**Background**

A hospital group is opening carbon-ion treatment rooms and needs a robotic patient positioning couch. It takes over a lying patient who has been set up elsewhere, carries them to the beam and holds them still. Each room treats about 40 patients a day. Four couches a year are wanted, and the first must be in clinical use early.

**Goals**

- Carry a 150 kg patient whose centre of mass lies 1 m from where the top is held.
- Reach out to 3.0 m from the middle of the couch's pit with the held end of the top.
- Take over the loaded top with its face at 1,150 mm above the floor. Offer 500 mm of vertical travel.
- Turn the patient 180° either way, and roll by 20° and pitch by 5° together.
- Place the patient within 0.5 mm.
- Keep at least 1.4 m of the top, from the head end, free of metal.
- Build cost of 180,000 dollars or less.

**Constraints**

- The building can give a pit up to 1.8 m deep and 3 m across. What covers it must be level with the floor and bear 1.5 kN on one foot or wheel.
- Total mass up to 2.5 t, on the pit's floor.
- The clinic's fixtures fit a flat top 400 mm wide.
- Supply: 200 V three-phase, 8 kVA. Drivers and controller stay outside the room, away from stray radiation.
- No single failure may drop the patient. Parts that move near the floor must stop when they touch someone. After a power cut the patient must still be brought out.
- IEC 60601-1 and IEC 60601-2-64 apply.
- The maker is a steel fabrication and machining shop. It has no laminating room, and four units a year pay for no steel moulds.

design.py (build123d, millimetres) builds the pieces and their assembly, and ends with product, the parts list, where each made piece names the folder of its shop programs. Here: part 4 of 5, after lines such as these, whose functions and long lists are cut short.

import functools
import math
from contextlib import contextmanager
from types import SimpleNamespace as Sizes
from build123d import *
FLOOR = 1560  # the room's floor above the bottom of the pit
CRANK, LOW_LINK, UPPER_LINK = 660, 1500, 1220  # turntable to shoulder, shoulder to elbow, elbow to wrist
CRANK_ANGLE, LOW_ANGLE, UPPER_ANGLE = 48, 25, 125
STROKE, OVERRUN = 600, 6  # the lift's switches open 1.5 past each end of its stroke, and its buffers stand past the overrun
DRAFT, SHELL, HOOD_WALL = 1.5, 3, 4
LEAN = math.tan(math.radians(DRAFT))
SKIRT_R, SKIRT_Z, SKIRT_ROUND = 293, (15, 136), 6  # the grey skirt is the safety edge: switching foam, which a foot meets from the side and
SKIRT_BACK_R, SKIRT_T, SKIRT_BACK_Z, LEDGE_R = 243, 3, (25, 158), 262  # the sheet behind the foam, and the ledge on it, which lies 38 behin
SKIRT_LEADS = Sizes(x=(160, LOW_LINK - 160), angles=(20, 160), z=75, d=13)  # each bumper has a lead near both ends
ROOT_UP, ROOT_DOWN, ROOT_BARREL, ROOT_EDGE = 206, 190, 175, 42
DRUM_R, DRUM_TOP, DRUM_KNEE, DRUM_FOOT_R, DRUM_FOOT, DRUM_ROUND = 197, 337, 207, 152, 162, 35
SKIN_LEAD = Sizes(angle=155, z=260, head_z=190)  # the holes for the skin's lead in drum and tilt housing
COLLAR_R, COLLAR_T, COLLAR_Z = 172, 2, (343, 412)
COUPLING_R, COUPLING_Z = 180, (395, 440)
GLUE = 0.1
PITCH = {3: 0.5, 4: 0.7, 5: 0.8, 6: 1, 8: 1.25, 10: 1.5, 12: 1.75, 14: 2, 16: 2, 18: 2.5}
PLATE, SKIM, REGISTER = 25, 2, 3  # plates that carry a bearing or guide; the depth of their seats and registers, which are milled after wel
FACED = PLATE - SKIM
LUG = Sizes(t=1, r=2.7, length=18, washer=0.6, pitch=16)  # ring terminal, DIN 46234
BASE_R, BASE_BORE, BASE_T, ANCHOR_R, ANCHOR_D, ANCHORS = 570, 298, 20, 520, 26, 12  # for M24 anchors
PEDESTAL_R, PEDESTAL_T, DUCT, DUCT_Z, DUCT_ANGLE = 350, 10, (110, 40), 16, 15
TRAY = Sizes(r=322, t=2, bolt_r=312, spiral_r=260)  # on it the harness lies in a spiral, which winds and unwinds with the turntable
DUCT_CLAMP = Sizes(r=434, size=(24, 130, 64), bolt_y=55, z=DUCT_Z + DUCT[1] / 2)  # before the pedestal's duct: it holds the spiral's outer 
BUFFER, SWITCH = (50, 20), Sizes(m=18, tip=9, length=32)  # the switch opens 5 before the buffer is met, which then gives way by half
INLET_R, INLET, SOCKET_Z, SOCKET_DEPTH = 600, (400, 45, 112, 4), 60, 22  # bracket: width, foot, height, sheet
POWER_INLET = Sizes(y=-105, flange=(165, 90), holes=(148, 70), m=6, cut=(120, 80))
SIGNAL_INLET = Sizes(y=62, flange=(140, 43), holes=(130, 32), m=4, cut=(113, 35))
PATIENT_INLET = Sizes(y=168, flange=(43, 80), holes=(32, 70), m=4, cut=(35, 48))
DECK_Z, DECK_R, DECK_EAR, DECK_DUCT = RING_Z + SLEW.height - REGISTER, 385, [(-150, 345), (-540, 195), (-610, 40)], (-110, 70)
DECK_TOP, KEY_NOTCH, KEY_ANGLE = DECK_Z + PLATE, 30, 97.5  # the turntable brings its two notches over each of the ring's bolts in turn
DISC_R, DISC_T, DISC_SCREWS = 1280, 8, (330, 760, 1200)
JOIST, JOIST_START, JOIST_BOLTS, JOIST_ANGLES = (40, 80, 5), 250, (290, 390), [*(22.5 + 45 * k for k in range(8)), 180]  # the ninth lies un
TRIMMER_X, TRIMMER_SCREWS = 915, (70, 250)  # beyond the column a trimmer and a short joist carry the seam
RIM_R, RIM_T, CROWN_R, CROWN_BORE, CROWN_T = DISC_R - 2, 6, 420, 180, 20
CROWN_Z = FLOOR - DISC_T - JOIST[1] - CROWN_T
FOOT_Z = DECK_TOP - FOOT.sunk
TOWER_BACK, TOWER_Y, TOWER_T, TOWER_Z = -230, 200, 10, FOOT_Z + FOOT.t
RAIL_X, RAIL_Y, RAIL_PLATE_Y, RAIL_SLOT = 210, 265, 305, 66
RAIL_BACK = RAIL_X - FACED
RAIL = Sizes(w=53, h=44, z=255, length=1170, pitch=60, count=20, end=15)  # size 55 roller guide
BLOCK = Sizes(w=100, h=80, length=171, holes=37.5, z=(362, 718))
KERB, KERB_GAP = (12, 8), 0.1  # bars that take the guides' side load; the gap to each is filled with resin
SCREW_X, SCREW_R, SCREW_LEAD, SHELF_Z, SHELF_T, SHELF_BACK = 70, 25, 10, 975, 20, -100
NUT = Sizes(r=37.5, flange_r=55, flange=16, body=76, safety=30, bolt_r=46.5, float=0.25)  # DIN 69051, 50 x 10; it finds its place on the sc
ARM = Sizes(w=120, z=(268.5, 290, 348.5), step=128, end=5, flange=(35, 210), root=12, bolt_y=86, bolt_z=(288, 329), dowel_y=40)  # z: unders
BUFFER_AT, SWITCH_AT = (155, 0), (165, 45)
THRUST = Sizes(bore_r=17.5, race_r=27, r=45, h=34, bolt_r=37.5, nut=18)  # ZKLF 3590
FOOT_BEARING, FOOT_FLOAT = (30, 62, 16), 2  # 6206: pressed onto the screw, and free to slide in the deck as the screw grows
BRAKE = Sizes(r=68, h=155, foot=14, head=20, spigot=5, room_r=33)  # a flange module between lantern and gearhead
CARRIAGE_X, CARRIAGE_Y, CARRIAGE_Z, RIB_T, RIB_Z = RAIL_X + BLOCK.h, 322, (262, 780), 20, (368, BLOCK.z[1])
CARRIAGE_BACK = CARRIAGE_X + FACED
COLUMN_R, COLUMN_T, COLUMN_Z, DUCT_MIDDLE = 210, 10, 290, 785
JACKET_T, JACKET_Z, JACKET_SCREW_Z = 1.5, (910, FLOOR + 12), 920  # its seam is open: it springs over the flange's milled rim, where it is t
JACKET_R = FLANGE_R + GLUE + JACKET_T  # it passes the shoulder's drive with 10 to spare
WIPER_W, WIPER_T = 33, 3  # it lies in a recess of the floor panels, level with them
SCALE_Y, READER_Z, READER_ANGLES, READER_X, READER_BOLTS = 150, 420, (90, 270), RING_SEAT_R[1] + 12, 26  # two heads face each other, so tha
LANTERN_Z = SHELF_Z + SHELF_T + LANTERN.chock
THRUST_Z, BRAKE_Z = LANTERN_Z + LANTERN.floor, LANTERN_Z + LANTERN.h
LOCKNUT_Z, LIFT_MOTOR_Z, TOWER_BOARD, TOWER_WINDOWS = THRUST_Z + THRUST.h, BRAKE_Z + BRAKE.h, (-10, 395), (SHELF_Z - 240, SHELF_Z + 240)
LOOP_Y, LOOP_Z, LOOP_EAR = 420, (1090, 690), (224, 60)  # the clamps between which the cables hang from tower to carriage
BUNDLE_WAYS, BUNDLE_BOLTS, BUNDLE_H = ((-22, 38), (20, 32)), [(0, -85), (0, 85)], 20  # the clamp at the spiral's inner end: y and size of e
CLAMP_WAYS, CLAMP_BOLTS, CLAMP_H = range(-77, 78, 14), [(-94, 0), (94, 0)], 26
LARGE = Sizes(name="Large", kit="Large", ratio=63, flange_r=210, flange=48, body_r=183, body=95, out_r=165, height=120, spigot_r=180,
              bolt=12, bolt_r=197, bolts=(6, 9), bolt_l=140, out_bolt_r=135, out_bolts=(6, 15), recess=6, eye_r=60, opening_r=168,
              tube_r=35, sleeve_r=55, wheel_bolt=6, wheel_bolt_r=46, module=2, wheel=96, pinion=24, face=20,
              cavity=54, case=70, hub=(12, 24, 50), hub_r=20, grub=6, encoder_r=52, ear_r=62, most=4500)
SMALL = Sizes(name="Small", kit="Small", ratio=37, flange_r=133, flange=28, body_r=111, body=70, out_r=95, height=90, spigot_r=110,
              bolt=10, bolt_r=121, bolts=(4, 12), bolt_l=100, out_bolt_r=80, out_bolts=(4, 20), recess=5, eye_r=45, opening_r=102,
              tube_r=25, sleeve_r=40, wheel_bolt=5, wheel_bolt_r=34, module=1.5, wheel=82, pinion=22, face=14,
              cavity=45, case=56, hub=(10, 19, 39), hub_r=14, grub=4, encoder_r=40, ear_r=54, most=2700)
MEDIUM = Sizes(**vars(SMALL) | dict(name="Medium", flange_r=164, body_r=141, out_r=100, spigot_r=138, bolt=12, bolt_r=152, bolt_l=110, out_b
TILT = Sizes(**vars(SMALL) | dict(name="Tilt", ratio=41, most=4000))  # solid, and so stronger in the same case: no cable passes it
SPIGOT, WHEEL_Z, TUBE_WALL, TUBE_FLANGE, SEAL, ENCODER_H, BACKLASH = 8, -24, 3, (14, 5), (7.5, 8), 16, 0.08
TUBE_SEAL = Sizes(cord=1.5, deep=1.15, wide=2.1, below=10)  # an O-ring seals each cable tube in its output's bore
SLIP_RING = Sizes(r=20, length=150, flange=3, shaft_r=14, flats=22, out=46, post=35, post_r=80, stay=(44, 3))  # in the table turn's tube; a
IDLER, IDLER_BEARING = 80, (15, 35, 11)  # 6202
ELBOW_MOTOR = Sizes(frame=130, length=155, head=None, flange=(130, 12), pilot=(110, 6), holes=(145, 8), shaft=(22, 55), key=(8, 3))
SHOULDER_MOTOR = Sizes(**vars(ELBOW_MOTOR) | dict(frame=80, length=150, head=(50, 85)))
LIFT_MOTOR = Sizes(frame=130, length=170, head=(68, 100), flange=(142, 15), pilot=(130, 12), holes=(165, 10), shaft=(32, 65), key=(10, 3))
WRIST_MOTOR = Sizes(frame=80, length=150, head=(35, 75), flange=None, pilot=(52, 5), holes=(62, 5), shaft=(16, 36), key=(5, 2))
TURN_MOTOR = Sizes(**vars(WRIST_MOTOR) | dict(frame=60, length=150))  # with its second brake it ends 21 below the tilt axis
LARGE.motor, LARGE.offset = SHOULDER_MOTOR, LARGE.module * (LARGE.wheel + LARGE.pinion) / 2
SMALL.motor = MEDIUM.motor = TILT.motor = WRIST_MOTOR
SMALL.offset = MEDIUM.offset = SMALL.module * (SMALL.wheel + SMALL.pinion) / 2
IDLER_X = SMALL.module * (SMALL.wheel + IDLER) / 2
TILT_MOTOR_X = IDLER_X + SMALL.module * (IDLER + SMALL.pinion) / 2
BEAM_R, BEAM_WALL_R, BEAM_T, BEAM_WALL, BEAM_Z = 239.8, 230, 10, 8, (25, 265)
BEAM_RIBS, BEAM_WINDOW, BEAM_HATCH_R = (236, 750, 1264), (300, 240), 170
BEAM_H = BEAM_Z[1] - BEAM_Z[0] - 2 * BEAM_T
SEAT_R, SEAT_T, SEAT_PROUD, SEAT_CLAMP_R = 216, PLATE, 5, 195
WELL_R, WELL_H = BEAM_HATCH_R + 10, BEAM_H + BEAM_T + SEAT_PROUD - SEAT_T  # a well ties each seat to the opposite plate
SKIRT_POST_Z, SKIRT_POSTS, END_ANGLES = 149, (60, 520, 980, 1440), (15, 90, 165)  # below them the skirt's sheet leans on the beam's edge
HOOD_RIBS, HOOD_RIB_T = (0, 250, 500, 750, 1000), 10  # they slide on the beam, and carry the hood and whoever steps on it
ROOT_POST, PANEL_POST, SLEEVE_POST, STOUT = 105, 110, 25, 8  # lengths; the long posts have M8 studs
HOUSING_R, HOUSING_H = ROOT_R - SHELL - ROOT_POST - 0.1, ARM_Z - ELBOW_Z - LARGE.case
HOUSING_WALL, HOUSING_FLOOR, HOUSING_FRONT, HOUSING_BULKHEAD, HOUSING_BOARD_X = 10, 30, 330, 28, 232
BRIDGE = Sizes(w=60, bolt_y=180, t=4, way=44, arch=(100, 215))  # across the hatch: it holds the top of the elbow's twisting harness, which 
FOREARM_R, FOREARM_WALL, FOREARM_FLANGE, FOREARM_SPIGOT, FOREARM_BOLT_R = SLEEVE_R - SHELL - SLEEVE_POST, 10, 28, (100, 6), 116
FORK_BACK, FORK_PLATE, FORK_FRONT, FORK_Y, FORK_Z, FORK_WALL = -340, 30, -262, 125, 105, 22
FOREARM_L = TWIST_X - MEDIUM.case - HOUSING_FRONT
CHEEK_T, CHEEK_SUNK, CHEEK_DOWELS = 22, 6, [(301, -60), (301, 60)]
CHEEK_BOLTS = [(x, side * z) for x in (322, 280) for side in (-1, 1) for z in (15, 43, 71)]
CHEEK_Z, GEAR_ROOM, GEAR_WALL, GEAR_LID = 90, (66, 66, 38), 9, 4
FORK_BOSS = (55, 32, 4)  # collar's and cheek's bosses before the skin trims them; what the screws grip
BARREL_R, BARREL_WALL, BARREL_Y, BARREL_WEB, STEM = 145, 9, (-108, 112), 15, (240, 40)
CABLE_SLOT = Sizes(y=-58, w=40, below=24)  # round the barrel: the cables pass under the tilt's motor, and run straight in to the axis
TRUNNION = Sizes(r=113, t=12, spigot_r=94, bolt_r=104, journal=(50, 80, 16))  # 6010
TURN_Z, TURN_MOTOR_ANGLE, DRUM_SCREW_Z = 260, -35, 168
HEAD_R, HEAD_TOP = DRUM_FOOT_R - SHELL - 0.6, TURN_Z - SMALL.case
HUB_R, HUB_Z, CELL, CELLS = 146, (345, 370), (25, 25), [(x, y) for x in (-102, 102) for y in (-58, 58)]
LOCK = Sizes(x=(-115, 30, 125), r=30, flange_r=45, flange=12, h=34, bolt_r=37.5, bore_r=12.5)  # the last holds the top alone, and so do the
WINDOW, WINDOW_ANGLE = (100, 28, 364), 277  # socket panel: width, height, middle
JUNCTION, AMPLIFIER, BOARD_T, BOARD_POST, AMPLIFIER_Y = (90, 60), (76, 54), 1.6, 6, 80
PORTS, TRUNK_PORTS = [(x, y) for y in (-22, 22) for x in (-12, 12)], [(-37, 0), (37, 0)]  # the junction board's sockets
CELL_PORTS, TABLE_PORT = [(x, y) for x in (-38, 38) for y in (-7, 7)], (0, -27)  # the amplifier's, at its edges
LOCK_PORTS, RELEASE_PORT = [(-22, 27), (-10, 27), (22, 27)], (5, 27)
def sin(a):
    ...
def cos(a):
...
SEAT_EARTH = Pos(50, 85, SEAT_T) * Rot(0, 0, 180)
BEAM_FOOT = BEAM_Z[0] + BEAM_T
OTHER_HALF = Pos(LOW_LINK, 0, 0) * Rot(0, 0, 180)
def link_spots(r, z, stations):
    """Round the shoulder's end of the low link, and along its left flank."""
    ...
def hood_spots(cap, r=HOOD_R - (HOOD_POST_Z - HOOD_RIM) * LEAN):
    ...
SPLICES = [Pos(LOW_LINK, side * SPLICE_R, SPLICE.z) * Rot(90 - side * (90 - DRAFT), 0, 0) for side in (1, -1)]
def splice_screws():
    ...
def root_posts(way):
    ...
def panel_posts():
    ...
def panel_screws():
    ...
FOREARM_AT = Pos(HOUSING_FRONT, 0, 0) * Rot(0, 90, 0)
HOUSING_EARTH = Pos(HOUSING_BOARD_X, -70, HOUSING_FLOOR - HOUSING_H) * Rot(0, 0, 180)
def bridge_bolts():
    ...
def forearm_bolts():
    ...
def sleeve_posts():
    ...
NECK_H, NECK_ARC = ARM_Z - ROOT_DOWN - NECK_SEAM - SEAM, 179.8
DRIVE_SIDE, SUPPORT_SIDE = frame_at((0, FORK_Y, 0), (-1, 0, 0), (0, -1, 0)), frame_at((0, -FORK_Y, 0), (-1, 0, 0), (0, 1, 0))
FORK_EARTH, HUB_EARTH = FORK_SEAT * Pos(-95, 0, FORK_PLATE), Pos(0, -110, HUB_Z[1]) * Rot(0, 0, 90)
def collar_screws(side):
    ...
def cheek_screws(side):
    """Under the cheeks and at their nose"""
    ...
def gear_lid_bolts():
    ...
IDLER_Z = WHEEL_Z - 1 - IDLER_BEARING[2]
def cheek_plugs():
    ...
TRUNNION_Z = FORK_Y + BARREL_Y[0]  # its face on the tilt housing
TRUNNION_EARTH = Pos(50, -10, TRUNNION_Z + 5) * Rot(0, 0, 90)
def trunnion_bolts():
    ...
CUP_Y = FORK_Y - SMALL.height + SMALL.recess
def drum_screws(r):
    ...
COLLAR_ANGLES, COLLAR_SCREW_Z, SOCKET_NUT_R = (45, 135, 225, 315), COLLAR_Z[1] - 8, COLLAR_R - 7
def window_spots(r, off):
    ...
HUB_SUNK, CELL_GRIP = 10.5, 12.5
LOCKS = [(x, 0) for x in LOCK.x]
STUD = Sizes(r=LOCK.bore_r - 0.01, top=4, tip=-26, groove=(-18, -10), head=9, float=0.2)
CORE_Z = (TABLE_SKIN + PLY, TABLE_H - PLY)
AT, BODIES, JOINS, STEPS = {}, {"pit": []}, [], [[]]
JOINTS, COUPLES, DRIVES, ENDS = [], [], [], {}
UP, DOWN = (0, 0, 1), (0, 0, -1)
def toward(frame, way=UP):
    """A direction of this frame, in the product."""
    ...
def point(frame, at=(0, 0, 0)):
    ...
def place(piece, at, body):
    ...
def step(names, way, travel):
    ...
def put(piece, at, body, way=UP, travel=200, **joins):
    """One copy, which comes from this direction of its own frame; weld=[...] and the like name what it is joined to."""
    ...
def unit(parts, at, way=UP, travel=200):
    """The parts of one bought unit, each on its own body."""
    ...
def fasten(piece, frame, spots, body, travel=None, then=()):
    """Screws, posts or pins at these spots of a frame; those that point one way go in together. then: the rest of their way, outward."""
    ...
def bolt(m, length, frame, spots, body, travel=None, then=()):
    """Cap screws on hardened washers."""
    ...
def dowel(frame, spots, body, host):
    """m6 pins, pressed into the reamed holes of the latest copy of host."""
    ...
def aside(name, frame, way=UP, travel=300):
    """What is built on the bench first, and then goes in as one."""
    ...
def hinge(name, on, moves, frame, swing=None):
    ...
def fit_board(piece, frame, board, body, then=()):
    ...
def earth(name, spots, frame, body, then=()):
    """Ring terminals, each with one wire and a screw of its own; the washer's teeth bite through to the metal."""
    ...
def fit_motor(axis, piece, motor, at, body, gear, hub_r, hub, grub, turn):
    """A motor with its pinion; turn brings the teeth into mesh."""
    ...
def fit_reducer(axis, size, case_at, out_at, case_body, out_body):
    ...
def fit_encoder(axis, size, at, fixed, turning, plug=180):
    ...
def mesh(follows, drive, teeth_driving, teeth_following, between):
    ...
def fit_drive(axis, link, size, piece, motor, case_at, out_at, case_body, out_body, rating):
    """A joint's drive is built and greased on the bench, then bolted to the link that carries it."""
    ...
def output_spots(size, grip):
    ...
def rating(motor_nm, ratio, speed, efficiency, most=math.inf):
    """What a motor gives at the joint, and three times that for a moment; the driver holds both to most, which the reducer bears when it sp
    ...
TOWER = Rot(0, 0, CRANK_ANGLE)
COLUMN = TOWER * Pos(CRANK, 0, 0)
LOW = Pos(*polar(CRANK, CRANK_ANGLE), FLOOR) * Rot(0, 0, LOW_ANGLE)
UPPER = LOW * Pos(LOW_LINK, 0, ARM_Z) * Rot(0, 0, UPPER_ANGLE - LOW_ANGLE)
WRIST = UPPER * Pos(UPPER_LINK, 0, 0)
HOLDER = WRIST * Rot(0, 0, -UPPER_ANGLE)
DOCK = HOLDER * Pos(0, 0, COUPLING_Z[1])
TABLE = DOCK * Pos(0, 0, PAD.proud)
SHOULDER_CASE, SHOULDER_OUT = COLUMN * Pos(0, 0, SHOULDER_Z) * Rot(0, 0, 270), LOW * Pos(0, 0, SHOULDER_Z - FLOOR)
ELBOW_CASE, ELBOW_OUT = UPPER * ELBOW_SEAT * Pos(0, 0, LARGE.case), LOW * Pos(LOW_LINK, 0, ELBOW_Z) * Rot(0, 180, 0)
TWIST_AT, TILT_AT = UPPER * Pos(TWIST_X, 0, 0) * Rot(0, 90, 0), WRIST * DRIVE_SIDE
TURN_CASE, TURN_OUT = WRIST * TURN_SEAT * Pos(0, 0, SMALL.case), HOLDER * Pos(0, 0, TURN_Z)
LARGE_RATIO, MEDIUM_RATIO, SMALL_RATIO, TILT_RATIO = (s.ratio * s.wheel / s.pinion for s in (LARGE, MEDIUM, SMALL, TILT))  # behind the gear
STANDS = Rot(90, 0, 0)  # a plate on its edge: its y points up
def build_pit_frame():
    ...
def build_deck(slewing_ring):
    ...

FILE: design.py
def build_tower():
    body, plate_at = "turntable", TOWER * upright(RAIL_BACK)
    sides = [TOWER * Pos(0, y, 0) * STANDS for y in (TOWER_Y + TOWER_T, -TOWER_Y)]
    foot = put("Tower foot", TOWER * Pos(0, 0, FOOT_Z), body)
    plate = put("Rail plate", plate_at, body, (1, 0, 0), weld=[foot])
    for side in (1, -1):
        put("Rail kerb", plate_at * Pos(RAIL.z, side * (RAIL_Y - (RAIL.w + KERB[0]) / 2 - KERB_GAP), PLATE), body, weld=[plate])
    walls = [put("Tower side", at, body, (0, 1, 0), weld=[foot, plate]) for at in sides]
    put("Shelf", TOWER * Pos(0, 0, SHELF_Z), body, (-1, 0, 0), 450, weld=[plate, *walls])
    back = put("Tower back", TOWER * upright(TOWER_BACK - TOWER_T), body, DOWN, weld=[foot, *walls])
    put("Crown", TOWER * Pos(0, 0, CROWN_Z), body, weld=[plate, back, *walls])
    ENDS["tower board"] = fit_board("Junction board", sides[0] * Pos(*TOWER_BOARD, TOWER_T), JUNCTION, body, [(0, 0, 150), (-700, 0, 0)])
    for face, name in ((TOWER * Pos(0, 0, TOWER_Z), "lower"), (TOWER * Pos(0, 0, SHELF_Z), "upper")):
        spots = above if name == "lower" else below
        put("Buffer", face * spots(0, [BUFFER_AT])[0], body, travel=20)
        fasten("Limit switch", face, spots(0, [SWITCH_AT]), body, 60, [(500, 0, 0)])
        ENDS[name + " switch"] = body, [face * spots(0, [SWITCH_AT])[0] * Pos(0, 0, -SWITCH.length) * FLIP]
    put("Lift scale", TOWER * upright(RAIL_X) * Pos(READER_Z + STROKE / 2, SCALE_Y), body, glue=[plate])
    clamp_at = plate_at * loop_clamp(LOOP_Z[0]) * FLIP
    put("Cable clamp", clamp_at, body)
    fasten("Screw M5x35", clamp_at, above(CLAMP_H, CLAMP_BOLTS), body)


def build_carriage():
    body, plate_at = "carriage", TOWER * upright(CARRIAGE_X)
    for y in (-RAIL_Y, RAIL_Y):
        rail_at = TOWER * upright(RAIL_X) * Pos(0, y)
        _, *blocks = step([place("Rail", rail_at * Pos(RAIL.z, 0), "turntable"), *(place("Rail block", rail_at * Pos(z, 0), body) for z in BLOCK.z)], toward(rail_at), 250)
        bolts = above(RAIL.h - 20, moved(rail_bolts(), RAIL.z))
        fasten("Screw M14x45", rail_at, bolts[RAIL.count // 2:], "turntable", 200)
        fasten("Screw M14x45", rail_at, bolts[:RAIL.count // 2], "turntable", 200)
        STEPS[-1][-1]["aside"] = {block: [0, 0, STROKE] for block in blocks}
    with aside("carriage", TOWER, (1, 0, 0), 450):
        column = put("Column", COLUMN * Pos(0, 0, COLUMN_Z), body)
        put("Column flange", SHOULDER_CASE * Pos(0, 0, -LARGE.case), body, weld=[column])
        ribs = [put("Carriage rib", TOWER * Pos(0, 0, z - RIB_T / 2), body, (-1, 0, 0), weld=[column]) for z in RIB_Z]
        web = put("Carriage web", TOWER * Pos(CARRIAGE_BACK, RIB_T / 2, RIB_Z[0] + RIB_T / 2) * STANDS, body, (-1, 0, 0), weld=[column, *ribs])
        plate = put("Carriage plate", plate_at, body, DOWN, weld=[web, *ribs])
        for side in (1, -1):
            put("Block kerb", plate_at * Pos(CARRIAGE_Z[0], side * (RAIL_Y - (BLOCK.w + KERB[0]) / 2 - KERB_GAP), -SKIM) * FLIP, body, weld=[plate])
        with aside("nut arm", TOWER, (-1, 0, 0), 60):
            put("Nut arm", TOWER, body)
            dowel(plate_at, above(0, arm_dowels()), body, "Nut arm")
        fasten("Screw M16x55", plate_at, below(-ARM.flange[0], arm_bolts()), body)
        put("Lift reader", plate_at * Pos(READER_Z, SCALE_Y), body, DOWN)
        fasten("Screw M5x35", plate_at, above(FACED, lift_reader_bolts()), body)
        ENDS["lift reader"] = body, [plate_at * spot((READER_Z + 20, SCALE_Y, -25), (1, 0, 0))]
    fasten("Screw M12x40", plate_at, above(FACED, block_bolts()), body)
    clamp_at = plate_at * loop_clamp(LOOP_Z[1]) * Pos(0, 0, FACED)
    put("Cable clamp", clamp_at, body)
    fasten("Screw M5x35", clamp_at, above(CLAMP_H, CLAMP_BOLTS), body)
    ENDS["carriage board"] = fit_board("Junction board", TOWER * CARRIAGE_BOARD * Pos(0, 0, RIB_Z[1] + RIB_T / 2), JUNCTION, body)
    earth("carriage", earth_spots(RIB_EARTH), TOWER * Pos(0, 0, RIB_Z[1] - RIB_T / 2), body)


def build_lift():
    body, axis, turning = "carriage", TOWER * Pos(SCREW_X, 0, 0), "lift screw"
    # The tower lies on its back, and the screw goes in through its foot. It is set on the deck with the screw wound up, which is then wound down into its seat.
    with aside("lift", TOWER, UP, 400):
        build_tower()
        build_carriage()
        with aside("ball screw", axis, DOWN, 1000):
            screw, nut = step([place("Ball screw", axis, turning), place("Ball nut", axis * Pos(0, 0, ARM.z[1]), body)], UP, 0)
            _, inner = unit([("Foot bearing", "turntable"), ("Foot bearing race", turning)], axis * Pos(0, 0, DECK_TOP - FOOT_BEARING[2]), DOWN, 30)
            JOINS.append([inner, screw, "press"])
        fasten("Screw M10x35", axis, below(ARM.z[1] - NUT.flange, nut_bolts()), body, 100)
    for side in (1, -1):
        beside_it, in_front = (above(TOWER_Z, [p for p in bolts if side * p[1] > 0]) for bolts in foot_bolts())
        fasten("Screw M12x35", TOWER, beside_it, "turntable", 60, [(0, side * 700, 0)])
        fasten("Screw M12x35", TOWER, in_front, "turntable", 700, [(500, side * 500, 0)])
    put("Lantern chock", axis * Pos(0, 0, SHELF_Z + SHELF_T), "turntable", travel=500, glue=["Shelf-1"])
    put("Lantern", axis * Pos(0, 0, LANTERN_Z), "turntable", travel=500)
    unit([("Thrust bearing", "turntable"), ("Thrust bearing race", turning)], axis * Pos(0, 0, THRUST_Z), travel=400)
    fasten("Screw M8x50", axis, above(LOCKNUT_Z, circle_of(THRUST.bolt_r, 8, 22.5)), "turntable")
    put("Locknut", axis * Pos(0, 0, LOCKNUT_Z), turning, travel=400)
    for side in (1, -1):  # through the tower's windows, once the nut has been run to the top and the resin has set
        bolt(10, 45, axis, below(SHELF_Z, [p for p in motor_bolts(LIFT_MOTOR) if side * p[1] > 0]), "turntable", 240, [(-80, 0, 0), (0, side * 500, 0)])
    brake_at = axis * Pos(0, 0, BRAKE_Z)
    unit([("Screw brake", "turntable"), ("Screw brake disc", turning)], brake_at, travel=500)
    fasten("Screw M10x35", brake_at, above(BRAKE.foot, brake_bolts()), "turntable", 500)
    ENDS["screw brake"] = "turntable", [brake_at * s for s in around(BRAKE.r, 45, [180])]
    put("Coupling", axis * Pos(0, 0, COUPLING_FOOT), turning, travel=400)
    motor_at = axis * Pos(0, 0, LIFT_MOTOR_Z) * FLIP
    by = unit([("Lift motor", "turntable"), ("Lift motor shaft", turning)], motor_at, DOWN, 300)
    fasten("Screw M10x35", motor_at, below(-LIFT_MOTOR.flange[1], motor_bolts(LIFT_MOTOR)), "turntable", 400)
    ENDS["lift motor"] = "turntable", [motor_at * plug for plug in motor_plugs(LIFT_MOTOR)]
    hinge(turning, "turntable", turning, axis * Pos(0, 0, THRUST_Z))
    COUPLES.append({"follows": turning, "drive": "lift", "ratio": -360 / SCREW_LEAD, "between": [screw, nut], "unit": True})
    DRIVES.append({"joint": "lift", "by": by, **rating(7.16, 5 * math.tau * 1000 / SCREW_LEAD, 50, 0.8), "brake": True})
    fit_drive("shoulder", "Column flange", LARGE, "Shoulder motor", SHOULDER_MOTOR, SHOULDER_CASE, SHOULDER_OUT, body, "low link", rating(2.39, 7 * LARGE_RATIO, 7, 0.72, LARGE.most))
    fasten("Post M5x10", COLUMN, around(COLUMN_R, JACKET_SCREW_Z, JACKET_ANGLES), body, 20, [(0, 0, 800)])
    put("Column jacket", COLUMN * Pos(0, 0, JACKET_Z[0]), body, travel=700, glue=["Column flange-1"])
    fasten("Cover screw M5x10", COLUMN, around(JACKET_R, JACKET_SCREW_Z, JACKET_ANGLES), body, then=[(0, 0, 800)])


def build_floor():
    body, top = "turntable", TOWER * Pos(0, 0, CROWN_Z + CROWN_T)
    with aside("floor frame", TOWER):  # MAG welded in a jig
        rims = [put("Floor rim", top, body)]
        rims.append(put("Floor rim", top * Rot(0, 0, 180), body, weld=rims))
        joists = [put("Joist", top * Rot(0, 0, a), body, weld=[rims[a > 180]]) for a in JOIST_ANGLES]
        trimmer = put("Trimmer", top * Pos(TRIMMER_X, 0) * Rot(0, 0, -90), body, weld=[joists[0], joists[7]])
        put("Seam joist", top, body, weld=[trimmer, *rims])
    fasten("Screw M10x20", top, above(JOIST[2], [polar(r, a) for r in JOIST_BOLTS for a in JOIST_ANGLES]), body, 90)
    floor = TOWER * Pos(0, 0, FLOOR - DISC_T)
    panels = [put(name + " floor panel", floor, body) for name in ("Left", "Right")]
    fasten("Floor screw M5x16", floor, disc_screws(1) + disc_screws(-1), body)
    for turn, panel in zip((0, 180), panels):
        put("Wiper", COLUMN * Pos(0, 0, FLOOR - WIPER_T) * Rot(0, 0, turn), body, glue=[panel])


def build_low_link():
    body, halves = "low link", (LOW, LOW * OTHER_HALF)
    side_at = lambda r, z: frame_at((0, r, z), (1, 0, 0), (0, -1, 0))
    end_at = lambda z: Pos(0, 0, z) * Rot(0, 0, 90)
    across_at = lambda x, z: LOW * frame_at((x, 0, z), (0, 1, 0), (1, 0, 0))
    seat_at = lambda out: out * Pos(0, 0, LARGE.height - LARGE.recess)
    with aside("arm", LOW):  # the links are bolted together on trestles, where the hatch under the elbow is free
        bottom = put("Beam plate", LOW * Pos(0, 0, BEAM_Z[0]), body)
        ring = put("Link seat", seat_at(SHOULDER_OUT), body, weld=[bottom])
        wells = [put("Beam well", seat_at(out) * Pos(0, 0, SEAT_T) * Rot(0, 0, 180), body, way, 250, weld=[foot]) for out, way, foot in ((SHOULDER_OUT, UP, ring), (ELBOW_OUT, DOWN, bottom))]
        sides = [put("Beam side", half * side_at(BEAM_WALL_R, BEAM_FOOT), body, (0, 1, 0), weld=[bottom]) for half in halves]
        for x in BEAM_RIBS:
            put("Beam rib", across_at(x - BEAM_WALL / 2, BEAM_FOOT + BEAM_H / 2), body, (0, 1, 0), 250, weld=[bottom, *sides])
        ends = [put("Beam end", half * end_at(BEAM_FOOT), body, travel=250, weld=[bottom, *sides]) for half in halves]
        top = put("Beam plate", LOW * Pos(LOW_LINK, 0, BEAM_Z[1]) * Rot(0, 180, 0), body, DOWN, weld=[*sides, *ends, wells[0]])
        put("Link seat", seat_at(ELBOW_OUT), body, DOWN, weld=[top, wells[1]])
        for name, half in zip(("left", "right"), halves):
            posts = link_spots(BEAM_WALL_R, SKIRT_POST_Z, SKIRT_POSTS)
            fasten("Post M5x10", half, posts, body, 12)
            with aside(name + " skirt", half, DOWN, 150):  # TIG welded; the foam is taped on
                ledge = put("Skirt ledge", half * Pos(0, 0, SKIRT_Z[1]), body)
                side = put("Skirt side", half * side_at(SKIRT_BACK_R, SKIRT_BACK_Z[0]), body, weld=[ledge])
                end = put("Skirt end", half * end_at(SKIRT_BACK_Z[0]), body, DOWN, 150, weld=[ledge, side])
                put("Safety edge", half, body, DOWN, glue=[side, ledge])
                put("Safety edge end", half, body, DOWN, glue=[end, ledge])
            fasten("Cover screw M5x10", half, raised(posts, SKIRT_BACK_R - BEAM_WALL_R), body)
        fasten("Hood mount", LOW, hood_spots(False, BEAM_WALL_R) + hood_spots(True, BEAM_WALL_R), body, 12)
        build_upper_link()
    fasten("Screw M12x35", SHOULDER_OUT, output_spots(LARGE, SEAT_T - LARGE.recess), body)
    earth("link", earth_spots(SEAT_EARTH), seat_at(SHOULDER_OUT), body)
    with aside("hood", LOW):
        hood = put("Hood", LOW, body)
        for x in HOOD_RIBS:
            put("Hood rib", across_at(x, 0), body, (0, -1, 0), 250, glue=[hood])
        for at in SPLICES:
            put("Hood splice", LOW * at, body, (0, -1, 0), 30, glue=[hood])
    STEPS[-1][-1] = {"put": ["@hood"], "path": [toward(LOW, (-400, 0, 0)), [0, 0, 300]]}
    put("Hood cap", LOW, body, (1, 0, 0), 300)
    fasten("Flush screw M4x10", LOW, hood_spots(False) + hood_spots(True) + splice_screws(), body)


def build_upper_link():
    body, forearm_at = "upper link", UPPER * FOREARM_AT
    with aside("upper link", UPPER):
        put("Elbow housing", UPPER, body)
        put("Forearm", forearm_at, body)
        fasten("Screw M12x50", forearm_at, above(FOREARM_FLANGE, forearm_bolts()), body, FOREARM_L + 50)
        ENDS["elbow board"] = fit_board("Junction board", UPPER * Pos(HOUSING_BOARD_X, 0, HOUSING_FLOOR - HOUSING_H) * Rot(0, 0, 90), JUNCTION, body)
        earth("elbow", earth_spots(HOUSING_EARTH), UPPER, body)
        fit_drive("elbow", "Elbow housing", LARGE, "Elbow motor", ELBOW_MOTOR, ELBOW_CASE, ELBOW_OUT, body, "low link", rating(4.77, LARGE_RATIO, 10, 0.8))
        fit_drive("twist", "Forearm", MEDIUM, "Wrist motor", WRIST_MOTOR, TWIST_AT, TWIST_AT, body, "fork", rating(2.39, 10 * MEDIUM_RATIO, 3, 0.72, MEDIUM.most))
        bridge_at = UPPER * Pos(0, 0, HOUSING_H)
        with aside("cable bridge", UPPER, UP, 60):
            put("Cable bridge", bridge_at, body)
            put("Elbow clamp", bridge_at * FLIP, body, travel=30)
            fasten("Screw M6x25", bridge_at, below(-BUNDLE_H, BUNDLE_BOLTS), body)
        fasten("Screw M6x16", bridge_at, above(BRIDGE.t, bridge_bolts()), body)
        fasten("Post M3x25", forearm_at, sleeve_posts(), body, 12)
        for turn in (-90, 90):
            put("Forearm sleeve", UPPER * Rot(turn, 0, 0), body)
        fasten("Flush screw M3x8", forearm_at, raised(sleeve_posts(), SLEEVE_POST + SHELL), body)
        fasten(f"Stout post M5x{ROOT_POST}", UPPER, root_posts(1) + root_posts(-1), body, 15)
        for name, way in (("Front", 1), ("Rear", -1)):
            with aside(name.lower() + " band", UPPER, DOWN, 400):
                band = put(name + " lower band", UPPER * FLIP, body)
                put("Neck half", UPPER * Pos(0, 0, -ROOT_DOWN - NECK_H) * Rot(0, 0, 90 - 90 * way - NECK_ARC / 2), body, DOWN, glue=[band])
        fasten("Cover screw M5x10", UPPER, raised(root_posts(-1), ROOT_POST + SHELL + 0.1), body)
    fasten("Screw M12x35", ELBOW_OUT, output_spots(LARGE, SEAT_T - LARGE.recess), "low link")
    with aside("upper band", UPPER, UP, 250):  # it lifts off with its lid, and opens the housing's hatch
        band = put("Upper band", UPPER, body)
        put("Lid", UPPER * Pos(0, 0, ROOT_UP), body, glue=[band])
    fasten("Cover screw M5x10", UPPER, raised(root_posts(1), ROOT_POST + SHELL + 0.1), body)
    fasten(f"Stout post M4x{PANEL_POST}", UPPER, panel_posts(), body, PANEL_POST + 15)
    with aside("side panel", UPPER, UP, 450):
        panel = put("Side panel", UPPER, body)
        put("Panel bead", UPPER, body, travel=400, glue=[panel])
    fasten("Flush screw M4x10", UPPER, panel_screws(), body)


def build_wrist():
    body, s, support_at = "fork", TILT, WRIST * SUPPORT_SIDE
    put("Fork base", WRIST, body, (1, 0, 0))
    bolt(MEDIUM.bolt, 45, TWIST_AT, output_spots(MEDIUM, FORK_PLATE - MEDIUM.recess), body)
    earth("fork", earth_spots(FORK_EARTH), WRIST, body)
    for side in (TILT_AT, support_at):
        dowel(side, below(0, CHEEK_DOWELS), body, "Fork base")
    with aside("tilt drive", TILT_AT, DOWN):
        put("Drive cheek", TILT_AT, body)
        motor_at, idler_at = TILT_AT * Pos(TILT_MOTOR_X, 0, 0) * FLIP, TILT_AT * Pos(IDLER_X, 0, 0)
        by, first = fit_motor("tilt", "Wrist motor", WRIST_MOTOR, motor_at, body, "Small pinion", s.hub_r, s.hub, s.grub, 0)
        fasten("Screw M5x25", motor_at, above(CHEEK_T - 5.5, motor_bolts(WRIST_MOTOR)), body)
        with aside("idler", TILT_AT, DOWN, 40):
            idler = put("Idler", idler_at * Rot(0, 0, 180 / IDLER), "tilt idler")
            outer, _ = unit([("Idler bearing", "tilt idler"), ("Idler bearing race", body)], idler_at * Pos(0, 0, IDLER_Z), DOWN, 20)
            JOINS.append([outer, idler, "press"])
        put("Idler pin", idler_at, body, DOWN, 40)
        fasten("Screw M6x35", idler_at, below(IDLER_Z - 2, [(0, 0)]), body)
        gear = fit_reducer("tilt", s, TILT_AT, TILT_AT, body, "tilt housing")
        fasten("Screw M10x45", TILT_AT, above(s.flange, case_bolts(s)), body)
        lid_at = TILT_AT * Pos(0, 0, -s.cavity) * FLIP
        put("Gear lid", lid_at, body)
        fasten("Screw M4x12", lid_at, above(GEAR_LID, gear_lid_bolts()), body)
        fasten("Grease plug M8x8", TILT_AT, cheek_plugs(), body)
    bolt(12, 40, TILT_AT, below(CHEEK_SUNK - CHEEK_T, CHEEK_BOLTS), body)
    hinge("tilt idler", body, "tilt idler", idler_at)
    mesh("tilt idler", "tilt input", s.wheel, IDLER, [idler, gear])
    COUPLES.append({"follows": "tilt rotor", "drive": "tilt idler", "ratio": IDLER / s.pinion, "between": [first, idler]})  # its axis points the other way
    DRIVES.append({"joint": "tilt", "by": by, **rating(2.39, 10 * TILT_RATIO, 3, 0.7, s.most), "brake": True})
    body = "tilt housing"
    dowel(TILT_AT, above(s.height, output_dowel(s)), body, "Tilt reducer output")
    put("Tilt housing", WRIST, body, (0, -1, 0), 300)
    bolt(s.bolt, 40, TILT_AT, output_spots(s, CUP_Y - BARREL_WEB - s.recess), body)
    with aside("trunnion", support_at, DOWN):
        trunnion = put("Trunnion", support_at, body)
        earth("tilt", earth_spots(TRUNNION_EARTH), support_at, body)
    fasten("Screw M6x16", support_at, below(TRUNNION_Z - TRUNNION.t + 6.5, trunnion_bolts()), body)
    with aside("support cheek", support_at, DOWN):
        plate = put("Support cheek", support_at, "fork")
        outer, inner = unit([("Support bearing", "fork"), ("Support bearing race", body)], support_at * Pos(0, 0, -TRUNNION.journal[2]), UP, 30)
        JOINS.extend([[outer, plate, "press"], [inner, trunnion, "press"]])
    bolt(12, 40, support_at, below(CHEEK_SUNK - CHEEK_T, CHEEK_BOLTS), "fork")
    fit_encoder("tilt", s, support_at * Pos(0, 0, -CHEEK_T), "fork", body, 0)
    fit_drive("table turn", "Tilt housing", SMALL, "Table motor", TURN_MOTOR, TURN_CASE, TURN_OUT, body, "table", rating(1.27, 10 * SMALL_RATIO, 7, 0.72, SMALL.most))
    with aside("drum", WRIST, UP, 250):  # it lifts off once the holder is off
        drum = put("Drum", WRIST, body)
        put("Drum skin", WRIST, body, DOWN, glue=[drum])
    fasten("Cover screw M4x10", WRIST, drum_screws(DRUM_FOOT_R - 0.05), body)
    put("Drum top", WRIST * Pos(0, 0, DRUM_TOP + GLUE), body, glue=[drum])
    for name, side in (("Left", 1), ("Right", -1)):
        for part, spots in (("collar", collar_screws(side)), ("cover", cheek_screws(side))):
            put(f"{name} wrist {part}", WRIST, "fork", (0, side, 0), 250)
            fasten("Wrist screw M5x12", WRIST, raised(spots, FORK_BOSS[2]), "fork", 60)


def build_holder():
    body, (low, high) = "table", HUB_Z
    with aside("hub", HOLDER):
        put("Hub", HOLDER, body)
        fasten("Load cell", HOLDER, above(high, CELLS), body, 20)
        bolt(10, 25, HOLDER, below(high - CELL_GRIP, CELLS), body)
    bolt(SMALL.bolt, 30, TURN_OUT, output_spots(SMALL, high - low - SMALL.recess - HUB_SUNK), body)
    earth("table", [HUB_EARTH], HOLDER, body)
    ENDS["amplifier"] = fit_board("Amplifier board", HOLDER * Pos(0, AMPLIFIER_Y, high), AMPLIFIER, body)
    with aside("coupling", HOLDER):
        put("Coupling plate", HOLDER, body)
        locks = [put("Table lock", at, body, travel=50) for at in above(0, LOCKS, DOCK)]
        for at in above(0, LOCKS, DOCK):
            fasten("Screw M6x16", at, above(-6.5, circle_of(LOCK.bolt_r, 4, 45)), body)
        put("Collar", HOLDER * Pos(0, 0, COLLAR_Z[0]), body, DOWN, 60)
        fasten("Collar screw M4x10", HOLDER, around(COLLAR_R, COLLAR_SCREW_Z, COLLAR_ANGLES), body)
    bolt(10, 25, HOLDER, above(COUPLING_Z[0] + CELL_GRIP, CELLS), body, 60)
    with aside("socket panel", HOLDER, (*polar(1, WINDOW_ANGLE), 0), 60):
        put("Socket panel", HOLDER, body)
        for piece, at in zip(("Table socket", "Button socket"), window_spots(COLLAR_R - 2, 4.5)):
            fasten(piece, HOLDER, [at], body, 20)
        fasten("Socket nut", HOLDER, [s * FLIP for s in window_spots(SOCKET_NUT_R, 4.5)], body, 30)
    fasten("Screw M4x30", HOLDER, window_spots(COLLAR_R - 4.5, 13), body)
    with aside("tabletop", TABLE):
        shell = put("Table shell", TABLE, body)
        strip = put("Keel strip", TABLE, body, glue=[shell])
        insert = put("Root insert", TABLE, body, glue=[strip])
        core = put("Table core", TABLE, body, glue=[strip, insert])
        put("Table skin", TABLE * Pos(0, 0, CORE_Z[1]), body, glue=[core, insert, shell])
        for at, lock in zip(above(0, LOCKS, DOCK), locks):
            put("Lock stud", at, body, DOWN, 20, clamp=[lock])
            fasten("Screw M8x40", at, below(STUD.tip + STUD.head, [(0, 0)]), body)


build_deck(build_pit_frame())
build_lift()
build_floor()
build_low_link()
build_wrist()
build_holder()


# ================================================================ harness
CABLES, FREE = [], None
LARGE_POWER, SMALL_POWER, TRUNK, TABLE_TRUNK, SIGNAL, EARTH, THIN = 10, 8, 7, 6, 5, 4, 3


def on(body, frame, *points):
    """Corners of a cable's way that stay with this body; with FREE, those between two bodies."""
    return [(body, (frame * Pos(p)).position) for p in points]


def plug(name, which=0, straight=40):
    """The last straight into a plug."""
    body, spots = ENDS[name]
    return on(body, spots[which], (0, 0, straight), (0, 0, 0))


def port(board, body, at, straight=40):
    return on(body, ENDS[board], (*at, 7 + straight), (*at, 7))


def beside(way, r, angle, twist=0.0):
    """The way of one cable of a bundle, r off its middle. twist: how far the bundle is turned along its free length."""
    runs = [(b - a).normalized() for (_, a), (_, b) in zip(way, way[1:])]
    loose = [False] + [FREE in (a, b) for (a, _), (b, _) in zip(way, way[1:])]
    off, shifted = Plane((0, 0, 0), z_dir=runs[0]).from_local_coords((*polar(r, angle), 0)), []
    for (body, corner), before, after, turns in zip(way, runs[:1] + runs, runs + runs[-1:], loose):
        if turns:
            off = off.rotate(Axis((0, 0, 0), before), twist / sum(loose))
        mitre = off - before * (off.dot(before + after) / before.dot(before + after))
        shifted.append((body, corner + mitre))
        off = mitre - after * mitre.dot(after)
    return shifted


def lay(d, way):
    """A cable along this way, with its corners rounded to five diameters where there is room."""
    runs = [b - a for (_, a), (_, b) in zip(way, way[1:])]
    wanted = [0, *(5 * d * tan(a.get_angle(b) / 2) for a, b in zip(runs, runs[1:])), 0]
    room = [min(1, (run.length - 1) / (a + b or 1)) for run, a, b in zip(runs, wanted, wanted[1:])]
    through = [(*way[0], runs[0])]
    for k, (body, corner) in enumerate(way[1:-1], 1):
        t = max(wanted[k] * min(room[k - 1:k + 1]), 0.5)
        through += [(body, corner - runs[k - 1].normalized() * t, runs[k - 1]), (body, corner + runs[k].normalized() * t, runs[k])]
    through.append((*way[-1], runs[-1]))
    CABLES.append({"d": d, "finish": "orange rubber" if d >= SMALL_POWER else "green rubber" if d == EARTH else "grey rubber",
                   "through": [[body, [round(v, 2) for v in p], [round(v, 4) for v in run.normalized()]] for body, p, run in through if body]})


DUCT_AT, SOCKET_BACK, SOCKET_HEIGHT = TOWER * Rot(0, 0, DUCT_ANGLE), INLET_R + INLET[3] - SOCKET_DEPTH, BASE_T + SOCKET_Z
(POWER_Y, _), (SIGNAL_Y, _) = BUNDLE_WAYS


def in_tower(*points):
    return on("turntable", TOWER, *points)


def on_carriage(*points):
    return on("carriage", TOWER, *points)


def in_beam(*points):
    return on("low link", LOW, *points)


def in_arm(*points):
    return on("upper link", UPPER, *points)


def in_fork(*points):
    return on("fork", WRIST, *points)


def in_wrist(*points):
    return on("tilt housing", WRIST, *points)


def in_holder(*points):
    return on("table", HOLDER, *points)


def from_inlet(inlet, y):
    """From a socket through the pedestal, round the tray in a spiral, up through the deck, and on behind the shelf.
    The spiral is clamped only at the pedestal and the deck: the turntable's swing winds its turn and a half by a third of a turn either way."""
    z, low, x, end = BASE_T + DUCT_CLAMP.z, BASE_T + TRAY.t + 19, DECK_DUCT[0], 540
    spiral = lambda body, a0, a1: on(body, TOWER, *[(*polar(y - x + (TRAY.spiral_r + x) * (end - a) / (end - DUCT_ANGLE), a), low) for a in range(a0, a1, 30)])
    return (on("pit", DUCT_AT, (SOCKET_BACK, inlet.y, SOCKET_HEIGHT), (545, inlet.y, SOCKET_HEIGHT), (478, y, z), (TRAY.spiral_r + y, y, z)) +
            spiral("pit", 60, 270) + spiral(FREE, 270, 450) + spiral("turntable", 450, end - 30) +
            in_tower((x - y, y, low), (x, y, 170), (x, y, 330), (-165, y, 520), (-165, y, 1060)))


def loop(way, off=0.0):
    """Out of the tower's window, and in a hanging loop from its clamp to the carriage's. Two thin cables share a way, off its middle."""
    y, x, z, low = LOOP_Y + CLAMP_WAYS[way], -55 - CLAMP_WAYS[way], TOWER_WINDOWS[1] + off, CARRIAGE_Z[0] + 60 + off
    back, front = RAIL_BACK - CLAMP_H / 2 + off, CARRIAGE_BACK + CLAMP_H / 2 - off
    return in_tower((x, 130, z), (x, y, z), (back, y, z), (back, y, LOOP_Z[0] - 20)) + on_carriage((back, y, low), (front, y, low), (front, y, DUCT_MIDDLE + off))


POWER_WAY, SIGNAL_WAY, BEAM_MIDDLE, PAIR = from_inlet(POWER_INLET, POWER_Y), from_inlet(SIGNAL_INLET, SIGNAL_Y), sum(BEAM_Z) / 2, 2.6
# At the elbow the bundle dips to the beam's floor, and rises from there through drive and housing to the bridge. It is laid untwisted with the arm stretched.
# It is torsion cable for 360 degrees a metre: the upright 660 alone would take the elbow's swing at 230, and it is free from the last rib on, 900 in all.
DIP, DIP_Z, (ARCH_X, ARCH_Z) = (LOW_LINK - 150, LOW_LINK - 95), 55, BRIDGE.arch
TO_BEAM = on_carriage((480, 370, DUCT_MIDDLE), (CRANK, 370, DUCT_MIDDLE), (CRANK, 0, DUCT_MIDDLE)) + in_beam((0, 0, BEAM_MIDDLE), (BEAM_RIBS[0] + 60, 0, BEAM_MIDDLE), (BEAM_RIBS[-1] + 28, 0, BEAM_MIDDLE))
IN_BEAM, AT_LAST_RIB = len(TO_BEAM) - 2, len(TO_BEAM) - 1

ARM_WAY = (TO_BEAM + in_beam((DIP[0], 0, BEAM_MIDDLE), (DIP[1], 0, DIP_Z), (LOW_LINK, 0, DIP_Z)) + on(FREE, LOW, *[(LOW_LINK, 0, z) for z in range(200, 700, 140)]) +
           in_arm((0, 0, HOUSING_H - BUNDLE_H / 2), (0, 0, ARCH_Z), (ARCH_X, 0, ARCH_Z), (ARCH_X, 0, 0), (200, 0, 0)))
SLIP_TOP = TURN_Z + SMALL.height + TUBE_FLANGE[1] + SLIP_RING.flange
SLIP_FOOT = SLIP_TOP - SLIP_RING.flange - SLIP_RING.length - SLIP_RING.out
# The last tie in the fork and the first in the tilt housing lie on a radius of the tilt, so the cables bend there and keep their length
WRIST_WAY = (in_arm((420, 0, 0)) + in_fork((-292, 0, 0), *[(-r * cos(CABLE_SLOT.below), CABLE_SLOT.y, -r * sin(CABLE_SLOT.below)) for r in (270, 165)]) +
             in_wrist((0, CABLE_SLOT.y, 0), (-10, -30, 90), (0, 0, SLIP_FOOT - 28), (0, 0, SLIP_FOOT)))
BOARD_Z = HUB_Z[1] + BOARD_POST + BOARD_T + 3


def power_feed(k):
    return beside(POWER_WAY, 10.5 * (k > 0), 360 / 7 * k)


def signal_feed(k):
    """Six cables lie round the trunk, and ten round those."""
    return beside(SIGNAL_WAY, 6.6, 60 * k) if k < 6 else beside(SIGNAL_WAY, 12.6, 30 * k)


def along_arm(k):
    return beside(ARM_WAY, *((10, 72 * k) if k < 5 else (18.5, 30 * k)), UPPER_ANGLE - LOW_ANGLE)


def into_wrist(k):
    return beside(WRIST_WAY, 7.2, 60 * k) if k < 6 else beside(WRIST_WAY, 15.5, 60 * k + 30)


def up_the_column(x, off):
    """To the shoulder's drive."""
    return on_carriage((x, 260, DUCT_MIDDLE + off), (x, 70, DUCT_MIDDLE + off))


def lay_power():
    for k, name, y in ((2, "turntable", -70), (6, "second turntable", 70)):
        lay(SMALL_POWER, power_feed(k)[:-2] + in_tower((-215, y / 4 - 30, 420), (-280, y, 470)) + plug(name + " motor", 0, 60))
    lay(LARGE_POWER, power_feed(0) + in_tower((-120, -110, 1300)) + plug("lift motor", 0, 90))
    lay(SMALL_POWER, power_feed(1) + loop(5) + on_carriage((CRANK + 35, 410, DUCT_MIDDLE)) + up_the_column(CRANK + 35, 0)[1:] + on_carriage((770, -100, 1050)) + plug("shoulder motor", 0, 60))
    lay(LARGE_POWER, power_feed(3) + loop(1) + along_arm(0)[:-1] + in_arm((-10, 150, 10), (-120, 150, 10)) + plug("elbow motor", 0, 60))
    lay(SMALL_POWER, power_feed(4) + loop(2) + along_arm(1) + in_arm((400, 30, -30), (490, 82, -62)) + plug("twist motor", 0, 36))
    lay(SMALL_POWER, power_feed(5) + loop(3) + along_arm(2) + into_wrist(6)[:2] + in_fork((-268, -22, -95)) + plug("tilt motor", 0, 43))
    lay(SMALL_POWER, power_feed(7) + loop(4) + along_arm(3) + into_wrist(0)[:4] + in_wrist((-28, -32, -12)) + plug("table turn motor", 0, 40))


def lay_motor_encoders():
    """Each has a screened cable of its own to its driver."""
    for k, name, y in ((6, "turntable", -70), (7, "second turntable", 70)):
        lay(SIGNAL, signal_feed(k)[:-2] + in_tower((-200, 20 + y / 8, 470), (-280, y, 525)) + plug(name + " motor", 1, 60))
    lay(SIGNAL, signal_feed(8) + in_tower((-110, -60, 1400)) + plug("lift motor", 1, 60))
    lay(SIGNAL, signal_feed(9) + loop(8, PAIR) + on_carriage((CRANK + 48, 440, DUCT_MIDDLE + 12)) + up_the_column(CRANK + 48, 12)[1:] + on_carriage((750, -80, 1050)) + plug("shoulder motor", 1, 40))
    lay(SIGNAL, signal_feed(10) + loop(9, PAIR) + along_arm(5)[:-1] + in_arm((-20, 115, 0)) + plug("elbow motor", 1, 28))
    lay(SIGNAL, signal_feed(11) + loop(9, -PAIR) + along_arm(6) + in_arm((400, 45, -45)) + plug("twist motor", 1, 25))
    lay(SIGNAL, signal_feed(12) + loop(10, PAIR) + along_arm(7) + into_wrist(7)[:2] + in_fork((-268, -85, -80)) + plug("tilt motor", 1, 28))
    lay(SIGNAL, signal_feed(13) + loop(10, -PAIR) + along_arm(8) + into_wrist(1)[:4] + in_wrist((-35, -15, -5)) + plug("table turn motor", 1, 30))


def lay_bus():
    """The output encoders."""
    tower = lambda k, ports=PORTS: port("tower board", "turntable", ports[k])
    carriage = lambda k, ports=PORTS: port("carriage board", "carriage", ports[k])
    elbow = lambda k, ports=PORTS: port("elbow board", "upper link", ports[k], 55)
    lay(TRUNK, SIGNAL_WAY[:-2] + tower(0, TRUNK_PORTS))
    lay(TRUNK, tower(1, TRUNK_PORTS)[::-1] + in_tower((-165, 50, 560), (-165, 50, 1060)) + loop(0) + carriage(1, TRUNK_PORTS))
    lay(TRUNK, carriage(0, TRUNK_PORTS)[::-1] + along_arm(4)[:-1] + elbow(0, TRUNK_PORTS))
    lay(SIGNAL, plug("ring reader", 0, 70)[::-1] + in_tower((90, 444, 290), (-300, 260, 340), (-300, 100, 340), (-150, 100, 340)) + tower(0))
    lay(SIGNAL, plug("ring reader", 1, 70)[::-1] + in_tower((-90, -444, 290), (-300, -260, 330), (-300, 85, 330), (-150, 85, 330)) + tower(1))
    lay(SIGNAL, plug("lift reader", 0, 400)[::-1] + carriage(0))
    lay(SIGNAL, plug("shoulder encoder", 0, 30)[::-1] + on_carriage((CRANK - 35, 85, 1050)) + up_the_column(CRANK - 40, 18)[::-1] + carriage(3))
    lay(SIGNAL, plug("elbow encoder", 0, 50)[::-1] + in_arm((130, 0, -60)) + elbow(2))
    lay(SIGNAL, plug("twist encoder", 0, 30)[::-1] + in_arm((400, 20, 40)) + elbow(3))
    lay(SIGNAL, elbow(0)[::-1] + into_wrist(8)[:2] + in_fork((-262, -80, -30), (-240, -113, -25), (-175, -113, -15)) + plug("tilt encoder", 0, 70))
    lay(SIGNAL, elbow(1)[::-1] + into_wrist(2)[:5] + in_wrist((-70, -35, 155), (-58, 41, 155)) + plug("table turn encoder", 0, 30))


def lay_safety():
    """Switches, screw brake, and one loop through the four bumpers and the drum's skin, which holds its end resistor."""
    for name, side in (("left", -1), ("right", 1)):
        along = [(*polar(560, a), BASE_T + 10) for a in ((-50, -30, -10) if side < 0 else (50, 35))]
        y = SIGNAL_INLET.y + side * 35
        lay(SIGNAL, plug(name + " switch", 0, 30)[::-1] + on("pit", TOWER, *along) + on("pit", DUCT_AT, (500, y + side * 40, 45), (540, y, SOCKET_HEIGHT), (SOCKET_BACK, y, SOCKET_HEIGHT)))
    lay(SIGNAL, signal_feed(0) + plug("screw brake", 0, 100))
    lay(SIGNAL, signal_feed(1)[:-3] + in_tower((DECK_DUCT[0] + 50, 70, 185), (110, 110, 160)) + plug("lower switch"))
    lay(SIGNAL, signal_feed(2)[:-1] + in_tower((-130, 150, 620), (-130, 150, 1049), (165, 150, 1049)) + plug("upper switch"))
    (near, far), z, back, inside = SKIRT_LEADS.x, SKIRT_LEADS.z, SKIRT_BACK_R + GLUE, WELL_R + 18
    from_end = lambda side: [(*polar(r, 180 - side * (90 - SKIRT_LEADS.angles[0])), z) for r in (back, inside)] + [(0, side * inside, z)]
    jumper = lambda half, side: on("low link", half, *from_end(side), (near, side * inside, z), (near, side * back, z))
    lay(SIGNAL, signal_feed(3) + loop(7, PAIR) + along_arm(9)[:AT_LAST_RIB + 1] + in_beam((BEAM_RIBS[-1] + 28, 130, 110), (far, 160, z), (far, back, z)))
    for half, side in ((LOW, 1), (LOW, -1), (LOW * OTHER_HALF, 1)):
        lay(SIGNAL, jumper(half, side))
    radial = lambda *points: in_wrist(*[(*polar(r, SKIN_LEAD.angle), z) for r, z in points])
    lay(THIN, on("low link", LOW * OTHER_HALF, *from_end(-1)) + in_beam((LOW_LINK - 100, 190, 110), (BEAM_RIBS[-1] + 42, 110, BEAM_MIDDLE)) + along_arm(14)[AT_LAST_RIB:] + into_wrist(9)[:5] +
        in_wrist((-76, -35, 162)) + radial((80, 162), (80, SKIN_LEAD.head_z), (HEAD_R + 12, SKIN_LEAD.head_z), (HEAD_R + 12, SKIN_LEAD.z), (DRUM_R - (DRUM_TOP - SKIN_LEAD.z) * LEAN + GLUE, SKIN_LEAD.z)))


def lay_table():
    """Load cells, locks and the patient's two sockets. Their cables end under the slip ring, and go on from its top."""
    z = BOARD_Z
    edge = lambda at, way, straight: on("table", ENDS["amplifier"], (at[0] + straight * way[0], at[1] + straight * way[1], 3), (*at, 3))
    behind = lambda x, y, at: in_holder((x, 15, z + 7), (x, y, z + 7)) + edge(at, (0, 1), y - AMPLIFIER_Y - at[1])
    lay(TABLE_TRUNK, signal_feed(4) + loop(6) + ARM_WAY + WRIST_WAY)
    lay(TABLE_TRUNK, in_holder((0, 0, SLIP_TOP)) + edge(TABLE_PORT, (0, -1), AMPLIFIER_Y + TABLE_PORT[1]))
    for (x, y), at in zip(CELLS, CELL_PORTS):
        side = math.copysign(1, x)
        lay(THIN, in_holder((x - side * CELL[0], y, z), (side * (58 + y / 10), y, z)) + edge(at, (side, 0), 20 + y / 10))
    lay(SIGNAL, signal_feed(5) + loop(8, -PAIR) + along_arm(10) + into_wrist(3))
    lay(SIGNAL, in_holder((9, 5, SLIP_TOP), (9, 5, z + 7), (70, -25, z + 7)) + behind(70, 134, RELEASE_PORT))
    for x, way, at in zip(LOCK.x, ((-70, 134), (-62, 126), (62, 126)), LOCK_PORTS):
        lay(SIGNAL, in_holder((x, 0, COUPLING_Z[1] - LOCK.h), (x, 0, z + 7)) + behind(*way, at))
    for k, side in enumerate((-1, 1)):
        a, y = WINDOW_ANGLE + side * 4.5, PATIENT_INLET.y + side * 6
        feed = on("pit", DUCT_AT, (SOCKET_BACK, y, SOCKET_HEIGHT), (540, y, SOCKET_HEIGHT)) + signal_feed(14 + k)[2:]
        lay(THIN, feed + loop(11, side * PAIR) + along_arm(11 + k) + into_wrist(4 + k))
        lay(THIN, in_holder((side * 8, -4, SLIP_TOP), (side * 8, -4, z + 7), (*polar(HUB_R + 2, a), z + 7), (*polar(HUB_R + 2, a), WINDOW[2]), (*polar(COLLAR_R - 14, a), WINDOW[2])))


def lay_earths():
    """From the power socket to the pit frame, and from link to link past every bearing."""
    y, tube = POWER_INLET.y - 45, beside(WRIST_WAY, 12.5, 270)
    out_of = lambda name, straight: plug(name + " earth", 1, straight)[::-1]
    into = lambda name, straight: plug(name + " earth", 0, straight)
    lay(EARTH, on("pit", DUCT_AT, (SOCKET_BACK, y, SOCKET_HEIGHT), (SOCKET_BACK - 70, y, SOCKET_HEIGHT)) + into("pit", 30))
    lay(EARTH, out_of("pit", 25) + on("pit", DUCT_AT, (495, -130, SOCKET_HEIGHT)) + beside(POWER_WAY, 16, 180)[2:-2] + in_tower((-190, 45, 330), (DECK_EARTH.position.X - LUG.pitch / 2, 45, 330)) + into("deck", 37))
    lay(EARTH, out_of("deck", 50) + in_tower((DECK_EARTH.position.X + LUG.pitch / 2, 58, 400), (-165, 62, 460), (-165, 62, 1060)) + loop(7, -PAIR) +
        on_carriage((RIB_EARTH.position.X - LUG.pitch / 2, 330, DUCT_MIDDLE)) + into("carriage", 70))
    lay(EARTH, out_of("carriage", 120) + along_arm(13)[1:IN_BEAM] + in_beam((-10, SEAT_EARTH.position.Y - LUG.pitch / 2, BEAM_MIDDLE)) + into("link", 42))
    lay(EARTH, out_of("link", 55) + in_beam((-20, 95, BEAM_MIDDLE + 20), (BEAM_RIBS[0] - 90, 25, BEAM_MIDDLE)) + along_arm(13)[IN_BEAM:-1] + in_arm((HOUSING_BOARD_X - 52, -78, 0)) + into("elbow", 34))
    lay(EARTH, out_of("elbow", 30) + in_arm((HOUSING_BOARD_X - 48, -62, -20)) + tube[:1] + in_fork((-275, 8, 12), (-275, 8, 52)) + into("fork", 25))
    lay(EARTH, out_of("fork", 25) + in_fork((-270, -30, 40)) + tube[2:5] + in_wrist((-15, -70, 55)) + into("tilt", 45))
    lay(EARTH, out_of("tilt", 60) + in_wrist((-30, -40, 100)) + into_wrist(1)[-2:])
    lay(EARTH, in_holder((0, -12, SLIP_TOP)) + plug("table earth", 0, 80))


lay_power()
lay_motor_encoders()
lay_bus()
lay_safety()
lay_table()
lay_earths()


# ================================================================ pieces
WHITE, GREY, MACHINE, FLOORING = "#f2f2ee paint", "#8b9194 paint", "#4d6478 paint", "#cfd0ca paint"
STEEL, ALUMINIUM, SHEET_ALUMINIUM, GEAR_STEEL = "structural steel S355", "aluminium 6061-T6", "aluminium 5052-H32", "alloy steel 42CrMo4"
MADE = [  # material, finish, pieces
    (STEEL, MACHINE, "Base plate, Pedestal, Gusset, Ring seat, Stop post, Deck, Stop lug, Tower foot, Rail plate, Rail kerb, Tower side, Tower back, Shelf, Crown, Joist, Trimmer, Seam joist, Floor rim"),
    (STEEL, MACHINE, "Column, Column flange, Carriage rib, Carriage web, Carriage plate, Block kerb, Nut arm, Beam plate, Beam side, Beam end, Beam rib, Beam well, Link seat"),
    ("steel DC01", "zinc steel", "Inlet bracket, Cable bridge"),
    ("stainless steel 304", "stainless steel", "Column jacket, Loop tray"),
    (SHEET_ALUMINIUM, FLOORING, "Left floor panel, Right floor panel"),
    (SHEET_ALUMINIUM, GREY, "Skirt side, Skirt end, Skirt ledge, Collar"),
    (SHEET_ALUMINIUM, WHITE, "Side panel"),
    (SHEET_ALUMINIUM, "aluminium", "Gear lid, Hood splice, Slip ring stay"),
    ("rubber EPDM", "grey rubber", "Wiper"),
    (GEAR_STEEL, "steel", "Slewing pinion, Large pinion, Small pinion, Large wheel, Small wheel, Idler, Idler pin"),
    (ALUMINIUM, "aluminium", "Lantern, Large gear case, Medium gear case, Small gear case, Fork base, Drive cheek, Support cheek, Trunnion, Hub, Root insert"),
    (ALUMINIUM, WHITE, "Coupling plate"),
    ("steel C45", "steel", "Large cable tube, Small cable tube"),
    ("stainless steel 420", "stainless steel", "Lock stud"),
    ("ductile iron", MACHINE, "Elbow housing, Forearm"),
    ("aluminium A356", WHITE, "Tilt housing"),
    ("ABS V0", WHITE, "Hood, Hood cap, Neck half, Lid, Forearm sleeve, Drum, Drum top, Panel bead"),
    ("ABS V0", GREY, "Upper band, Front lower band, Rear lower band"),
    ("ABS V0", "white plastic", "Hood rib"),
    ("PA12", WHITE, "Left wrist collar, Left wrist cover, Right wrist collar, Right wrist cover"),
    ("PA12", "#2c2e30 plastic", "Socket panel"),
    ("PC V0", WHITE, "Table shell"),
    ("foam", "#e6dfc4 plastic", "Table core"),
    ("FR4", "green plastic", "Junction board, Amplifier board"),
]


def threads(spots, m, depth, male=False, pitch=None):
    return [{"male": male, "d": m, "pitch": pitch or PITCH[m], "from": point(s), "to": point(s, (0, 0, -depth))} for s in spots]


def bought(name, grams, finish="steel", material="steel", holes=()):
    return {"bought": name, "grams": grams, "finish": finish, "material": material, **({"threads": holes} if holes else {})}


def pair(piece, moving, name, grams, finish="steel", holes=(), moving_holes=()):
    """The fixed and the moving part of a bought unit."""
    return {piece: bought(name, grams[0], finish, holes=holes), f"{piece} {moving}": bought(name, grams[1], holes=moving_holes)}


def servo(piece, motor, name, grams):
    holes = () if motor.flange else threads(above(0, motor_bolts(motor)), motor.holes[1], 12)
    return pair(piece, "shaft", f"AC servo motor 200 V {name}, with 24 V spring brake and absolute encoder", grams, "black paint", holes)


def reducer(s, name, grams):
    n, output = s.name, threads(above(s.height, output_bolts(s)), s.bolt, 22) + threads(above(s.height, tube_bolts(s)), 4, 10) * (s is not TILT)
    return {f"{n} reducer case": bought(name, grams[0], "blackened steel"), f"{n} reducer output": bought(name, grams[1], holes=output),
            f"{n} reducer input": bought(name, grams[2], holes=threads(below(WHEEL_Z, wheel_bolts(s)), s.wheel_bolt, 14))}


def drive_kit(s):
    n, bore_d = s.kit, 2 * s.tube_r
    return {f"{n} tube O-ring": {"bought": f"ORING {bore_d - 2 * TUBE_SEAL.cord:g}x{TUBE_SEAL.cord}"},
            f"{n} lip seal": bought(f"radial shaft seal {bore_d} x {bore_d + 15} x 8", 25, "black rubber", "rubber NBR"),
            **pair(f"{n} encoder", "ring", f"absolute hollow-shaft encoder, bore {bore_d}, 23 bit, 24 V", (4 * bore_d, 2 * bore_d), "aluminium",
                   moving_holes=threads(around(s.tube_r + 6, -ENCODER_H - 4.5, [0]), 4, 6))}


def post(m, length, d):
    holes = threads([Location()], d, min(1.4 * d, 10), male=True) + threads([Pos(0, 0, length)], m, min(2.2 * m, length - 1))
    return bought(f"hexagon spacer {length} long, M{d} male, M{m} female", round(0.0175 * d * d * length, 1), "zinc steel", holes=holes)
